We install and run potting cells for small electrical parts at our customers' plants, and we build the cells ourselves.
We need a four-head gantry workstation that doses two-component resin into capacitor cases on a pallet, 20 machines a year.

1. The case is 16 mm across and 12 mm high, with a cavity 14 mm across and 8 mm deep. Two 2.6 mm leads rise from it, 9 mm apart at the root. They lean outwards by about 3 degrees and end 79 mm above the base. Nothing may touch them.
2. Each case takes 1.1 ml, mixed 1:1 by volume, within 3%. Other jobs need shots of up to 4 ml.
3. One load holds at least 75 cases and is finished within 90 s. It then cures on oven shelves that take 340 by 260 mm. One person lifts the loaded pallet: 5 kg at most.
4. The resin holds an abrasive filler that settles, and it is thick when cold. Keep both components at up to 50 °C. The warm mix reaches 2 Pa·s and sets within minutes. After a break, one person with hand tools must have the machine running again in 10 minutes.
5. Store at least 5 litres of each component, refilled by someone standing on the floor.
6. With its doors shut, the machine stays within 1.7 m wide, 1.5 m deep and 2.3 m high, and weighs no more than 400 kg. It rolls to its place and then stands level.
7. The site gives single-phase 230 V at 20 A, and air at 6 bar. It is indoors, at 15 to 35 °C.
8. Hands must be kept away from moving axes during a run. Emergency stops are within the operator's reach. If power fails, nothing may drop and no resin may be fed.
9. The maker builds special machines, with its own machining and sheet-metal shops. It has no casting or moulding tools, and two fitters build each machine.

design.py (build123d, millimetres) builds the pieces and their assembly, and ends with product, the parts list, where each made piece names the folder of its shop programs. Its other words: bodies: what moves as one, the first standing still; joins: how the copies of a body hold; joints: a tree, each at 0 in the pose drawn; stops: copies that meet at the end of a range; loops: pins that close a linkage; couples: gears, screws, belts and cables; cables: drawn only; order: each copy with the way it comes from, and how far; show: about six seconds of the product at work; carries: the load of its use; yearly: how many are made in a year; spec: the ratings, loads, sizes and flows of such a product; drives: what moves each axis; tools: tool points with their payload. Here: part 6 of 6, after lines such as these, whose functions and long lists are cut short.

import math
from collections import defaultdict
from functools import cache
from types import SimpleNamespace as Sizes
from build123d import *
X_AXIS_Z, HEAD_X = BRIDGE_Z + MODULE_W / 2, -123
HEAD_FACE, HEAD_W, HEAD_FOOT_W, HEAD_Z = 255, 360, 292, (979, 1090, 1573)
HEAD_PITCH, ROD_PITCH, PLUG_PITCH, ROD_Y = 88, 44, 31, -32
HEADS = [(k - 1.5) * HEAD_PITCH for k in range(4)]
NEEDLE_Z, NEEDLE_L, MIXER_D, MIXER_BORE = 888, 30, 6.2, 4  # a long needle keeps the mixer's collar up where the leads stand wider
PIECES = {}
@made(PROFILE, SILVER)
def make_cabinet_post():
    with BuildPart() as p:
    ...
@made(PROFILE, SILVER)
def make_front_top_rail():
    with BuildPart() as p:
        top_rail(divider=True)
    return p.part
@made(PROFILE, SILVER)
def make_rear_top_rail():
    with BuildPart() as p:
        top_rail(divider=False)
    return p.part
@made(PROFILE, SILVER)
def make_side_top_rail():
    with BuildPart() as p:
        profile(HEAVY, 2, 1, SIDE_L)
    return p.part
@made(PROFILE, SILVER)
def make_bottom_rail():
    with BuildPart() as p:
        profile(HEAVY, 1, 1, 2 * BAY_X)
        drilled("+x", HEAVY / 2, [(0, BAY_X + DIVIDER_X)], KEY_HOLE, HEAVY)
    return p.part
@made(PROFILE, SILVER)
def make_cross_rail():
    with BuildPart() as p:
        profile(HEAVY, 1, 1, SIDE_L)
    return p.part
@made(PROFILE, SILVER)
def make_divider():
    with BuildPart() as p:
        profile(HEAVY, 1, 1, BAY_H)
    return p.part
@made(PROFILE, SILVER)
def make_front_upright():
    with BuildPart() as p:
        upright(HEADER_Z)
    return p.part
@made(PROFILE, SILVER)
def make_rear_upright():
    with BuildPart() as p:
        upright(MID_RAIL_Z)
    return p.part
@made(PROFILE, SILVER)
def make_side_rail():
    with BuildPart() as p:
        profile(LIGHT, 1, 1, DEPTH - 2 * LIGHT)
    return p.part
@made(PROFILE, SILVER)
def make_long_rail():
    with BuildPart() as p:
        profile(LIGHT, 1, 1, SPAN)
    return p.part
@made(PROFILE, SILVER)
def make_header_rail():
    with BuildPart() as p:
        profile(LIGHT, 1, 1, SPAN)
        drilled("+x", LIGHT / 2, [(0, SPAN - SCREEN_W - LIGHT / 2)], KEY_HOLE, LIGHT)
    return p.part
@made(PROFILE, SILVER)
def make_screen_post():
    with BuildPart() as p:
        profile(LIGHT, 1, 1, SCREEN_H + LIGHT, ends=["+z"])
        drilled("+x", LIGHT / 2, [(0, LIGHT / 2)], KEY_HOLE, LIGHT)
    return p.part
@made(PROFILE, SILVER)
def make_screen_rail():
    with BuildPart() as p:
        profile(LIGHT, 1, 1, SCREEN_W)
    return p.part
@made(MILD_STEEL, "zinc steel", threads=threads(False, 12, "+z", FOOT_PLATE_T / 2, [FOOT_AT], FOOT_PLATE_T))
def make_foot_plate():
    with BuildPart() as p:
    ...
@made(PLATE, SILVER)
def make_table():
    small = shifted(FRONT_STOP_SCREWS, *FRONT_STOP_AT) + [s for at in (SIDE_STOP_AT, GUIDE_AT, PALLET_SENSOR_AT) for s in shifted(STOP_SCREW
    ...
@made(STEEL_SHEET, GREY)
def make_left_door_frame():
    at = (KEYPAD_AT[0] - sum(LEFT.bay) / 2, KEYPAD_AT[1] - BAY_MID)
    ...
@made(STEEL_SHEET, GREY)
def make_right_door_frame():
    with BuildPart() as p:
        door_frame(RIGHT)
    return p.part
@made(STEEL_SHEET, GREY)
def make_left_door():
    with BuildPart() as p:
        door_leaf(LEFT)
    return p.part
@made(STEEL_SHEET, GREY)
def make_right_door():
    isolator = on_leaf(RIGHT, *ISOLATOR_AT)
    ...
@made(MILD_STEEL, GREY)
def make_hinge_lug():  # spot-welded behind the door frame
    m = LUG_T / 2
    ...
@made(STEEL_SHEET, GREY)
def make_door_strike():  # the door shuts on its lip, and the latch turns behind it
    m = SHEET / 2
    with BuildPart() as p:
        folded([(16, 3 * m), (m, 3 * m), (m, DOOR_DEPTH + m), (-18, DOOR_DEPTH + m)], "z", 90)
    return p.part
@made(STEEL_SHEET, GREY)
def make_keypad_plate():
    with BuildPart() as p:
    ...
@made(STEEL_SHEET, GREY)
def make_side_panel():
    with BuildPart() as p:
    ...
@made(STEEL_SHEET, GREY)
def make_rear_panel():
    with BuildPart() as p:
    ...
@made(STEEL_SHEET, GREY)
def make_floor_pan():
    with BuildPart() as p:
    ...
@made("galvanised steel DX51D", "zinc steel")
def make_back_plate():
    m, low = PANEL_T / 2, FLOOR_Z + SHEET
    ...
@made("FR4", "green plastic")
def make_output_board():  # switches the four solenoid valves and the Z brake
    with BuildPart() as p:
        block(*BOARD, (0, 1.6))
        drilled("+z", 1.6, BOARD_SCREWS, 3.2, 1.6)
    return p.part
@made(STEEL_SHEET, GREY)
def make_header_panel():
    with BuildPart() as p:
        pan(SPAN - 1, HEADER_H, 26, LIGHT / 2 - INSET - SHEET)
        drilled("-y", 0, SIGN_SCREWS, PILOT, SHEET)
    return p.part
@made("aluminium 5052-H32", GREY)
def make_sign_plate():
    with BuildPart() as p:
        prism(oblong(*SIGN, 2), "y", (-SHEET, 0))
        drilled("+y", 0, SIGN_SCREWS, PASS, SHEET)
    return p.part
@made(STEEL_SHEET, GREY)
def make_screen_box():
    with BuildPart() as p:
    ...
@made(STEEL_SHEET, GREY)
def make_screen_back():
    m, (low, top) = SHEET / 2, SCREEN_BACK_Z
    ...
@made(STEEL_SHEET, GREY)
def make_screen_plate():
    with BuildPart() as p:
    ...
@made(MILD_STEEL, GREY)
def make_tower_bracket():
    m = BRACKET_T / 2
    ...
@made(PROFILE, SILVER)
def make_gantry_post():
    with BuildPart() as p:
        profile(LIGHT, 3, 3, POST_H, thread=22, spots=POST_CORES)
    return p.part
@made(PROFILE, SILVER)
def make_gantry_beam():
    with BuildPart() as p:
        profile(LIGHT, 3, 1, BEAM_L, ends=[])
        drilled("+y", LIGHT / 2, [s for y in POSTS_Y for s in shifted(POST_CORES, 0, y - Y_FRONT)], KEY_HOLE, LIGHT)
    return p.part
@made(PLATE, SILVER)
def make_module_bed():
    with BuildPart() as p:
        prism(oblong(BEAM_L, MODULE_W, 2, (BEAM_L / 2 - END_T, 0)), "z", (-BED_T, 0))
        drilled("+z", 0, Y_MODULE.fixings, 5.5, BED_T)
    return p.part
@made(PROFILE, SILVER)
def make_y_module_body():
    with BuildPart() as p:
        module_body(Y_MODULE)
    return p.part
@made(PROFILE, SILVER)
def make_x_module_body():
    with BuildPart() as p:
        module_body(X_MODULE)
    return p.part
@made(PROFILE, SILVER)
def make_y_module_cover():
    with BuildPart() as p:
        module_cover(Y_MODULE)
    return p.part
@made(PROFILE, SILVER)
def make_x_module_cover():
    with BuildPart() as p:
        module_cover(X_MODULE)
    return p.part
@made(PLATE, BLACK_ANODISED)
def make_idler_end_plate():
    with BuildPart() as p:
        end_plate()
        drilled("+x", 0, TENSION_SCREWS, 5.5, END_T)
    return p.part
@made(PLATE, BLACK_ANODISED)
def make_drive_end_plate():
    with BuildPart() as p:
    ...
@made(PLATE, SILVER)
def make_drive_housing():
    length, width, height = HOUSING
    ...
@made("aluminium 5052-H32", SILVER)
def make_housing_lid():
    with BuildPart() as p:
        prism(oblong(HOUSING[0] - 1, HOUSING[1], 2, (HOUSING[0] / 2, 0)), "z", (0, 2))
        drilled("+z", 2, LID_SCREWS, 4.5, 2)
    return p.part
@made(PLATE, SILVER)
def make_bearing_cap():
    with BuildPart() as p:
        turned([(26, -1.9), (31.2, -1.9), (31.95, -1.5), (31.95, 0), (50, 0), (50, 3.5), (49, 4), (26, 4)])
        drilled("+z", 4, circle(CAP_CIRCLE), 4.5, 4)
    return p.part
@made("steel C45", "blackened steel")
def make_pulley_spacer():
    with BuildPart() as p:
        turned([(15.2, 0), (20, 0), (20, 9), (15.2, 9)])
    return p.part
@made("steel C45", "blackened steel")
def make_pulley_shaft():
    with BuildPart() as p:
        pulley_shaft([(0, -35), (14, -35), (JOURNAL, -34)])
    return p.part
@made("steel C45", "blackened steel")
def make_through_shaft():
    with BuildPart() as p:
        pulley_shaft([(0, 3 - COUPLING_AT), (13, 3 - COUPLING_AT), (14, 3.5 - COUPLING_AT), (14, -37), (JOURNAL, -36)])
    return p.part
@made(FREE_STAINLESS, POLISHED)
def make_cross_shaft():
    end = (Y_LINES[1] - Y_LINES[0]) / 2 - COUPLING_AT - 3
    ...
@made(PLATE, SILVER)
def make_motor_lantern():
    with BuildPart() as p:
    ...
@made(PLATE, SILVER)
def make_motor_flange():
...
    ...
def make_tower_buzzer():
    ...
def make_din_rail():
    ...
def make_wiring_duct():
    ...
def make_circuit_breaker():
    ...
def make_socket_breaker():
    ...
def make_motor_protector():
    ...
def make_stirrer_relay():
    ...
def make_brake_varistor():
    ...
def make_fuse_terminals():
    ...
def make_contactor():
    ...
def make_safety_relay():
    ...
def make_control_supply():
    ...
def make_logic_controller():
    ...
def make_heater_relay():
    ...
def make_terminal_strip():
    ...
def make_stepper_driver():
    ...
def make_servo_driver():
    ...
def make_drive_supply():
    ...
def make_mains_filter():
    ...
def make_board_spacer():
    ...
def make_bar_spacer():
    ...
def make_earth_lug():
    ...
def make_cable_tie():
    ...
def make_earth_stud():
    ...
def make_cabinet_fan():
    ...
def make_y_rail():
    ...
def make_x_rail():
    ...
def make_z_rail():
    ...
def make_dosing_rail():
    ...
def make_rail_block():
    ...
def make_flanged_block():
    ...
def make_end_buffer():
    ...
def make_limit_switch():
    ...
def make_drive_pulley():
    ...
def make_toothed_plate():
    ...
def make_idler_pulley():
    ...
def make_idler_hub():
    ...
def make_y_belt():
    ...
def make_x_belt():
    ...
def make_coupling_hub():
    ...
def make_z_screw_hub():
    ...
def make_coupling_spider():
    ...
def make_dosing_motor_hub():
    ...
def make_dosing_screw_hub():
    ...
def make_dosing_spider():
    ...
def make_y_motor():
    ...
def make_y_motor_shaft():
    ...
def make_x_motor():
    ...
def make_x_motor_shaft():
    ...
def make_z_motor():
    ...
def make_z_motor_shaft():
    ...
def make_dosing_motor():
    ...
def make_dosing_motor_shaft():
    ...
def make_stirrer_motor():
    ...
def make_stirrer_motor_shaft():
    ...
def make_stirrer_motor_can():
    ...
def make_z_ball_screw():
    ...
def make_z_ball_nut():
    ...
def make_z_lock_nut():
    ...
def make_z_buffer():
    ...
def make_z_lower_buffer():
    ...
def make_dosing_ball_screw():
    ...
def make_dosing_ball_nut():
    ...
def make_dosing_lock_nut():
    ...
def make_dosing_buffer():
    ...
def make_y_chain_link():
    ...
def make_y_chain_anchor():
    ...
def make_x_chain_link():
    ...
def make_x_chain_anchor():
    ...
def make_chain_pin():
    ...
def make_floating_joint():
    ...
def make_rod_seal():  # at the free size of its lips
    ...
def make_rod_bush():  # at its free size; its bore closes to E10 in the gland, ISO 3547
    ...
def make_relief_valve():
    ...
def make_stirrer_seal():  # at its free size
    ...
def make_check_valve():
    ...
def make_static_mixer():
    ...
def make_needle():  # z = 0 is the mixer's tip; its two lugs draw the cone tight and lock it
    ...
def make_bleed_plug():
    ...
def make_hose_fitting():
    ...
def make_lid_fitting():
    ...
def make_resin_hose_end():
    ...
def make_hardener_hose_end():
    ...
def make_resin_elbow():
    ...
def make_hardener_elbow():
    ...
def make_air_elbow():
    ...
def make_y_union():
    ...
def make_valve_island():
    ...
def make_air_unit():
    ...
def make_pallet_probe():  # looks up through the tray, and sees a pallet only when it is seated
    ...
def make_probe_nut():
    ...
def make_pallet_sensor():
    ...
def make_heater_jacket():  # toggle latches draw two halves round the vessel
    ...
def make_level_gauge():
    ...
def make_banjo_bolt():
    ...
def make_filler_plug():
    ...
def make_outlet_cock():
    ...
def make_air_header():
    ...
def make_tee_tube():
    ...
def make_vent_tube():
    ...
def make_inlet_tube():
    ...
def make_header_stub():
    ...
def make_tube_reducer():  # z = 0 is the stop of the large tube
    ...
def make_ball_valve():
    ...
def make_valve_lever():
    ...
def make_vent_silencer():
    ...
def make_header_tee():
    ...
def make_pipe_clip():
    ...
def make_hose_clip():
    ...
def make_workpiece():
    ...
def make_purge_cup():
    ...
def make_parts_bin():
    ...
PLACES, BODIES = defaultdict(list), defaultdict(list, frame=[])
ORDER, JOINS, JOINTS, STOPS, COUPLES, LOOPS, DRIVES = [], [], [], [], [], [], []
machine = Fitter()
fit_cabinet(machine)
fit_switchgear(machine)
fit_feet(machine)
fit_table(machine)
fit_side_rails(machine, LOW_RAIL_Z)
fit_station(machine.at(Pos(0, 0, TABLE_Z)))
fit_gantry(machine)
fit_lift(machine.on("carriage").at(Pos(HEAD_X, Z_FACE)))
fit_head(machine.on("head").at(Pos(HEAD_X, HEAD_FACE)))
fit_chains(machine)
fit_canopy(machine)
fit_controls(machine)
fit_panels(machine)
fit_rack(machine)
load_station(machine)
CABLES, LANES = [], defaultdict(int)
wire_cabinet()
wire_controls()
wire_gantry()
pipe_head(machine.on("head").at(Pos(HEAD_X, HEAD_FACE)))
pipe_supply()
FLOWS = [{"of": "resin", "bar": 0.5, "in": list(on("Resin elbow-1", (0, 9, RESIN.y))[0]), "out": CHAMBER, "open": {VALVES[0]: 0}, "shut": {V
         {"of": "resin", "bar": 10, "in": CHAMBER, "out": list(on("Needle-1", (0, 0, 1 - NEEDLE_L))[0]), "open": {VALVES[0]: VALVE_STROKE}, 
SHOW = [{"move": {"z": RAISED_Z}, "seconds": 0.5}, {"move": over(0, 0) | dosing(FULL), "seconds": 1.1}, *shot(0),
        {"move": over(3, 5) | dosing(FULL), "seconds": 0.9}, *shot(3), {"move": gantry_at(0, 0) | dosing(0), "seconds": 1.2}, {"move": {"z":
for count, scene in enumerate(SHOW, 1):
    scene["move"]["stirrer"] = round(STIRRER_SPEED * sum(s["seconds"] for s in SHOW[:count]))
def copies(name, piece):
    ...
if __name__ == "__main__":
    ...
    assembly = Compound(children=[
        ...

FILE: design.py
        *copies("Isolator switch", make_isolator_switch()),  # Isolator switch
        *copies("Temperature controller", make_temperature_controller()),  # Temperature controller
        *copies("Controller clip", make_controller_clip()),  # Controller clip
        *copies("Touch screen", make_touch_screen()),  # Touch screen
        *copies("Touch glass", make_touch_glass()),  # Touch glass
        *copies("Screen clip", make_screen_clip()),  # Screen clip
        *copies("Keypad", make_keypad()),  # Keypad
        *copies("Keypad display", make_keypad_display()),  # Keypad display
        *copies("Keypad keys", make_keypad_keys()),  # Keypad keys
        *copies("Green button", make_green_button()),  # Green button
        *copies("Red button", make_red_button()),  # Red button
        *copies("Black button", make_black_button()),  # Black button
        *copies("Blue button", make_blue_button()),  # Blue button
        *copies("Yellow button", make_yellow_button()),  # Yellow button
        *copies("Stop button", make_stop_button()),  # Stop button
        *copies("Button nut", make_button_nut()),  # Button nut
        *copies("Data socket", make_data_socket()),  # Data socket
        *copies("Socket nut", make_socket_nut()),  # Socket nut
        *copies("Button box", make_button_box()),  # Button box
        *copies("Button box lid", make_button_box_lid()),  # Button box lid
        *copies("Legend plate", make_legend_plate()),  # Legend plate
        *copies("Cable gland", make_cable_gland()),  # Cable gland
        *copies("Gland nut", make_gland_nut()),  # Gland nut
        *copies("Socket strip", make_socket_strip()),  # Socket strip
        *copies("Tower base", make_tower_base()),  # Tower base
        *copies("Green lamp", make_green_lamp()),  # Green lamp
        *copies("Tower ring", make_tower_ring()),  # Tower ring
        *copies("Red lamp", make_red_lamp()),  # Red lamp
        *copies("Tower buzzer", make_tower_buzzer()),  # Tower buzzer
        *copies("Din rail", make_din_rail()),  # Din rail
        *copies("Wiring duct", make_wiring_duct()),  # Wiring duct
        *copies("Circuit breaker", make_circuit_breaker()),  # Circuit breaker
        *copies("Socket breaker", make_socket_breaker()),  # Socket breaker
        *copies("Motor protector", make_motor_protector()),  # Motor protector
        *copies("Stirrer relay", make_stirrer_relay()),  # Stirrer relay
        *copies("Brake varistor", make_brake_varistor()),  # Brake varistor
        *copies("Fuse terminals", make_fuse_terminals()),  # Fuse terminals
        *copies("Contactor", make_contactor()),  # Contactor
        *copies("Safety relay", make_safety_relay()),  # Safety relay
        *copies("Control supply", make_control_supply()),  # Control supply
        *copies("Logic controller", make_logic_controller()),  # Logic controller
        *copies("Heater relay", make_heater_relay()),  # Heater relay
        *copies("Terminal strip", make_terminal_strip()),  # Terminal strip
        *copies("Stepper driver", make_stepper_driver()),  # Stepper driver
        *copies("Servo driver", make_servo_driver()),  # Servo driver
        *copies("Drive supply", make_drive_supply()),  # Drive supply
        *copies("Mains filter", make_mains_filter()),  # Mains filter
        *copies("Board spacer", make_board_spacer()),  # Board spacer
        *copies("Bar spacer", make_bar_spacer()),  # Bar spacer
        *copies("Earth lug", make_earth_lug()),  # Earth lug
        *copies("Cable tie", make_cable_tie()),  # Cable tie
        *copies("Earth stud", make_earth_stud()),  # Earth stud
        *copies("Cabinet fan", make_cabinet_fan()),  # Cabinet fan
        *copies("Y rail", make_y_rail()),  # Y rail
        *copies("X rail", make_x_rail()),  # X rail
        *copies("Z rail", make_z_rail()),  # Z rail
        *copies("Dosing rail", make_dosing_rail()),  # Dosing rail
        *copies("Rail block", make_rail_block()),  # Rail block
        *copies("Flanged block", make_flanged_block()),  # Flanged block
        *copies("End buffer", make_end_buffer()),  # End buffer
        *copies("Limit switch", make_limit_switch()),  # Limit switch
        *copies("Drive pulley", make_drive_pulley()),  # Drive pulley
        *copies("Toothed plate", make_toothed_plate()),  # Toothed plate
        *copies("Idler pulley", make_idler_pulley()),  # Idler pulley
        *copies("Idler hub", make_idler_hub()),  # Idler hub
        *copies("Y belt", make_y_belt()),  # Y belt
        *copies("X belt", make_x_belt()),  # X belt
        *copies("Coupling hub", make_coupling_hub()),  # Coupling hub
        *copies("Z screw hub", make_z_screw_hub()),  # Z screw hub
        *copies("Coupling spider", make_coupling_spider()),  # Coupling spider
        *copies("Dosing motor hub", make_dosing_motor_hub()),  # Dosing motor hub
        *copies("Dosing screw hub", make_dosing_screw_hub()),  # Dosing screw hub
        *copies("Dosing spider", make_dosing_spider()),  # Dosing spider
        *copies("Y motor", make_y_motor()),  # Y motor
        *copies("Y motor shaft", make_y_motor_shaft()),  # Y motor shaft
        *copies("X motor", make_x_motor()),  # X motor
        *copies("X motor shaft", make_x_motor_shaft()),  # X motor shaft
        *copies("Z motor", make_z_motor()),  # Z motor
        *copies("Z motor shaft", make_z_motor_shaft()),  # Z motor shaft
        *copies("Dosing motor", make_dosing_motor()),  # Dosing motor
        *copies("Dosing motor shaft", make_dosing_motor_shaft()),  # Dosing motor shaft
        *copies("Stirrer motor", make_stirrer_motor()),  # Stirrer motor
        *copies("Stirrer motor shaft", make_stirrer_motor_shaft()),  # Stirrer motor shaft
        *copies("Stirrer motor can", make_stirrer_motor_can()),  # Stirrer motor can
        *copies("Z ball screw", make_z_ball_screw()),  # Z ball screw
        *copies("Z ball nut", make_z_ball_nut()),  # Z ball nut
        *copies("Z lock nut", make_z_lock_nut()),  # Z lock nut
        *copies("Z buffer", make_z_buffer()),  # Z buffer
        *copies("Z lower buffer", make_z_lower_buffer()),  # Z lower buffer
        *copies("Dosing ball screw", make_dosing_ball_screw()),  # Dosing ball screw
        *copies("Dosing ball nut", make_dosing_ball_nut()),  # Dosing ball nut
        *copies("Dosing lock nut", make_dosing_lock_nut()),  # Dosing lock nut
        *copies("Dosing buffer", make_dosing_buffer()),  # Dosing buffer
        *copies("Y chain link", make_y_chain_link()),  # Y chain link
        *copies("Y chain anchor", make_y_chain_anchor()),  # Y chain anchor
        *copies("X chain link", make_x_chain_link()),  # X chain link
        *copies("X chain anchor", make_x_chain_anchor()),  # X chain anchor
        *copies("Chain pin", make_chain_pin()),  # Chain pin
        *copies("Floating joint", make_floating_joint()),  # Floating joint
        *copies("Rod seal", make_rod_seal()),  # Rod seal
        *copies("Rod bush", make_rod_bush()),  # Rod bush
        *copies("Relief valve", make_relief_valve()),  # Relief valve
        *copies("Stirrer seal", make_stirrer_seal()),  # Stirrer seal
        *copies("Check valve", make_check_valve()),  # Check valve
        *copies("Static mixer", make_static_mixer()),  # Static mixer
        *copies("Needle", make_needle()),  # Needle
        *copies("Bleed plug", make_bleed_plug()),  # Bleed plug
        *copies("Hose fitting", make_hose_fitting()),  # Hose fitting
        *copies("Lid fitting", make_lid_fitting()),  # Lid fitting
        *copies("Resin hose end", make_resin_hose_end()),  # Resin hose end
        *copies("Hardener hose end", make_hardener_hose_end()),  # Hardener hose end
        *copies("Resin elbow", make_resin_elbow()),  # Resin elbow
        *copies("Hardener elbow", make_hardener_elbow()),  # Hardener elbow
        *copies("Air elbow", make_air_elbow()),  # Air elbow
        *copies("Y union", make_y_union()),  # Y union
        *copies("Valve island", make_valve_island()),  # Valve island
        *copies("Air unit", make_air_unit()),  # Air unit
        *copies("Pallet probe", make_pallet_probe()),  # Pallet probe
        *copies("Probe nut", make_probe_nut()),  # Probe nut
        *copies("Pallet sensor", make_pallet_sensor()),  # Pallet sensor
        *copies("Heater jacket", make_heater_jacket()),  # Heater jacket
        *copies("Level gauge", make_level_gauge()),  # Level gauge
        *copies("Banjo bolt", make_banjo_bolt()),  # Banjo bolt
        *copies("Filler plug", make_filler_plug()),  # Filler plug
        *copies("Outlet cock", make_outlet_cock()),  # Outlet cock
        *copies("Air header", make_air_header()),  # Air header
        *copies("Tee tube", make_tee_tube()),  # Tee tube
        *copies("Vent tube", make_vent_tube()),  # Vent tube
        *copies("Inlet tube", make_inlet_tube()),  # Inlet tube
        *copies("Header stub", make_header_stub()),  # Header stub
        *copies("Tube reducer", make_tube_reducer()),  # Tube reducer
        *copies("Ball valve", make_ball_valve()),  # Ball valve
        *copies("Valve lever", make_valve_lever()),  # Valve lever
        *copies("Vent silencer", make_vent_silencer()),  # Vent silencer
        *copies("Header tee", make_header_tee()),  # Header tee
        *copies("Pipe clip", make_pipe_clip()),  # Pipe clip
        *copies("Hose clip", make_hose_clip()),  # Hose clip
        *copies("Workpiece", make_workpiece()),  # Workpiece
        *copies("Purge cup", make_purge_cup()),  # Purge cup
        *copies("Parts bin", make_parts_bin()),  # Parts bin
        *copies("Button screw M8x20 with nylon patch", make_screw("Button", 8, 20)),  # Button screw M8x20 with nylon patch
        *copies("Tapping screw 4.2x9.5", make_screw("Tapping", 4.2, 9.5)),  # Tapping screw 4.2x9.5
        *copies("Button screw M5x10 with nylon patch", make_screw("Button", 5, 10)),  # Button screw M5x10 with nylon patch
        *copies("Cap screw M3x6 with nylon patch", make_screw("Cap", 3, 6)),  # Cap screw M3x6 with nylon patch
        *copies("Button screw M6x12 with nylon patch", make_screw("Button", 6, 12)),  # Button screw M6x12 with nylon patch
        *copies("Grommet 26", make_grommet(26)),  # Grommet 26
        *copies("Grommet 60", make_grommet(60)),  # Grommet 60
        *copies("Grommet 14", make_grommet(14)),  # Grommet 14
        *copies("Grommet 42", make_grommet(42)),  # Grommet 42
        *copies("Sunk screw M8x20", make_screw("Sunk", 8, 20)),  # Sunk screw M8x20
        *copies("Cap screw M8x30", make_screw("Cap", 8, 30)),  # Cap screw M8x30
        *copies("Sunk screw M5x20", make_screw("Sunk", 5, 20)),  # Sunk screw M5x20
        *copies("Cap screw M5x40", make_screw("Cap", 5, 40)),  # Cap screw M5x40
        *copies("Cap screw M5x16", make_screw("Cap", 5, 16)),  # Cap screw M5x16
        *copies("Cap screw M8x25", make_screw("Cap", 8, 25)),  # Cap screw M8x25
        *copies("Button screw M5x12 with nylon patch", make_screw("Button", 5, 12)),  # Button screw M5x12 with nylon patch
        *copies("Sunk screw M5x25", make_screw("Sunk", 5, 25)),  # Sunk screw M5x25
        *copies("Cap screw M4x16", make_screw("Cap", 4, 16)),  # Cap screw M4x16
        *copies("Cap screw M5x50", make_screw("Cap", 5, 50)),  # Cap screw M5x50
        *copies("Cap screw M4x12", make_screw("Cap", 4, 12)),  # Cap screw M4x12
        *copies("Set screw M5x6 with nylon patch", make_screw("Set", 5, 6)),  # Set screw M5x6 with nylon patch

        *copies("Bearing 6002 inner", make_bearing_ring("6002", "inner")),  # Bearing 6002 inner
        *copies("Bearing 6002 outer", make_bearing_ring("6002", "outer")),  # Bearing 6002 outer
        *copies("Button screw M4x12", make_screw("Button", 4, 12)),  # Button screw M4x12
        *copies("Sunk screw M5x16", make_screw("Sunk", 5, 16)),  # Sunk screw M5x16
        *copies("Button screw M5x25 with nylon patch", make_screw("Button", 5, 25)),  # Button screw M5x25 with nylon patch
        *copies("Cap screw M5x14", make_screw("Cap", 5, 14)),  # Cap screw M5x14
        *copies("Button screw M4x8 with nylon patch", make_screw("Button", 4, 8)),  # Button screw M4x8 with nylon patch
        *copies("Cap screw M3x12", make_screw("Cap", 3, 12)),  # Cap screw M3x12
        *copies("Cap screw M5x20", make_screw("Cap", 5, 20)),  # Cap screw M5x20
        *copies("Bearing 7001 inner", make_bearing_ring("7001", "inner")),  # Bearing 7001 inner
        *copies("Bearing 7001 outer", make_bearing_ring("7001", "outer")),  # Bearing 7001 outer
        *copies("Bearing 6000 inner", make_bearing_ring("6000", "inner")),  # Bearing 6000 inner
        *copies("Bearing 6000 outer", make_bearing_ring("6000", "outer")),  # Bearing 6000 outer
        *copies("Bearing 708 inner", make_bearing_ring("708", "inner")),  # Bearing 708 inner
        *copies("Bearing 708 outer", make_bearing_ring("708", "outer")),  # Bearing 708 outer
        *copies("Cap screw M5x25", make_screw("Cap", 5, 25)),  # Cap screw M5x25
        *copies("Set screw M6x6 with nylon patch", make_screw("Set", 6, 6)),  # Set screw M6x6 with nylon patch
        *copies("O ring 17x2 EPDM", make_o_ring(17, 2)),  # O ring 17x2 EPDM
        *copies("O ring 11x1.5 EPDM", make_o_ring(11, 1.5)),  # O ring 11x1.5 EPDM
        *copies("O ring 5.3x1.5 NBR", make_o_ring(5.3, 1.5)),  # O ring 5.3x1.5 NBR
        *copies("O ring 11x1.5 NBR", make_o_ring(11, 1.5)),  # O ring 11x1.5 NBR
        *copies("Sunk screw M3x12", make_screw("Sunk", 3, 12)),  # Sunk screw M3x12
        *copies("Cap screw M3x40", make_screw("Cap", 3, 40)),  # Cap screw M3x40
        *copies("Bearing 625 inner", make_bearing_ring("625", "inner")),  # Bearing 625 inner
        *copies("Bearing 625 outer", make_bearing_ring("625", "outer")),  # Bearing 625 outer
        *copies("Button screw M4x6 with nylon patch", make_screw("Button", 4, 6)),  # Button screw M4x6 with nylon patch
        *copies("Cap screw M3x10", make_screw("Cap", 3, 10)),  # Cap screw M3x10
        *copies("O ring 5x1.5 EPDM", make_o_ring(5, 1.5)),  # O ring 5x1.5 EPDM
        *copies("Cap screw M4x55", make_screw("Cap", 4, 55)),  # Cap screw M4x55
        *copies("Cap screw M4x50", make_screw("Cap", 4, 50)),  # Cap screw M4x50
        *copies("Cap screw M6x20", make_screw("Cap", 6, 20)),  # Cap screw M6x20
        *copies("Cap screw M6x16", make_screw("Cap", 6, 16)),  # Cap screw M6x16
        *copies("Sunk screw M4x14", make_screw("Sunk", 4, 14)),  # Sunk screw M4x14
        *copies("Set screw M4x6 with nylon patch", make_screw("Set", 4, 6)),  # Set screw M4x6 with nylon patch
        *copies("Cap screw M4x10", make_screw("Cap", 4, 10)),  # Cap screw M4x10
        *copies("Tapping screw 3.5x9.5", make_screw("Tapping", 3.5, 9.5)),  # Tapping screw 3.5x9.5
        *copies("Button screw M4x10 with nylon patch", make_screw("Button", 4, 10)),  # Button screw M4x10 with nylon patch
        *copies("Cap screw M3x14", make_screw("Cap", 3, 14)),  # Cap screw M3x14
        *copies("Button screw M5x6 with nylon patch", make_screw("Button", 5, 6)),  # Button screw M5x6 with nylon patch
        *copies("O ring 51x1.5 EPDM", make_o_ring(51, 1.5)),  # O ring 51x1.5 EPDM
    ])

product = {
    "name": "Four-head gantry potting workstation",
    "yearly": 20,
    "pieces": PIECES,
    "bodies": dict(BODIES),
    "joins": JOINS,
    "joints": JOINTS,
    "stops": STOPS,
    "loops": LOOPS,
    "couples": COUPLES,
    "drives": DRIVES,
    "tools": [{"on": "Needle-2", "at": [HEAD_X + HEADS[1], HEAD_FACE + ROD_Y, NEEDLE_Z], "payload_kg": 2}],
    # Rails: 230 V 20 A from the mains lead through the door isolator and the filter to three breakers: drives and controls 10 A; heaters (7 A) 10 A;
    #   socket strip 4 A with a 30 mA trip, on 3 x 1 mm2. 48 V 16 A from the drive supply, through one fuse for each driver; 24 V 5 A from the control supply.
    #   Earth goes from the terminal strip to lugs of their own on back plate, frame, table, floor pan, rear and side panels, door frames, doors, Z plate and vessels.
    #   Both stop buttons open the safety relay. Its signal has the PLC brake the axes, and 0.2 s later it drops the contactor, which feeds the drive supply, the servo driver and the stirrer,
    #   while two more of its contacts at once part both leads of the brake's coil from the output board; the varistor then quenches the coil at once.
    # Y motor (6 A) and encoder: stepper driver 1, 7 mm hybrid cable through the table. X motor (5 A) and encoder: driver 2, 7 mm, Y chain.
    # Dosing motors (3 A each) and encoders: drivers 3 and 4, 6 mm, both chains and a standing loop. Z motor (8.4 A peak) and encoder: servo driver, 7 mm, both chains.
    # Z brake (24 V 0.3 A): output board, safety relay, varistor terminal, 3 mm, both chains. Four solenoid valves: output board, 4 mm, both chains.
    # Eight limit switches, 3 mm, pallet probe through its amplifier, and pressure switch, 4 mm: PLC inputs.
    # PLC outputs, 22 of 24: pulse and direction 10, output board 5, signal tower 3, servo on, steppers on, alarm reset, stirrer relay.
    # Screen, its buttons and the signal tower: PLC and safety relay, 20 mm conduit. Button box: safety relay and PLC, 7 mm. Keypad and data socket: PLC, 5 mm. Fan: control supply, two leads.
    # Heater jackets (4 x 400 W) with thermocouples: solid-state relays and the door's controllers, 5 mm. Stirrer (40 W): contactor, its relay and its motor protector, 6 mm.
    "cables": CABLES,
    "order": ORDER,
    "show": SHOW,
    "carries": [{"on": ["Tray-1"], "newtons": 100}],
    "spec": {"grams": 300000, "volts": 230, "watts": 3300, "flows": FLOWS},
}
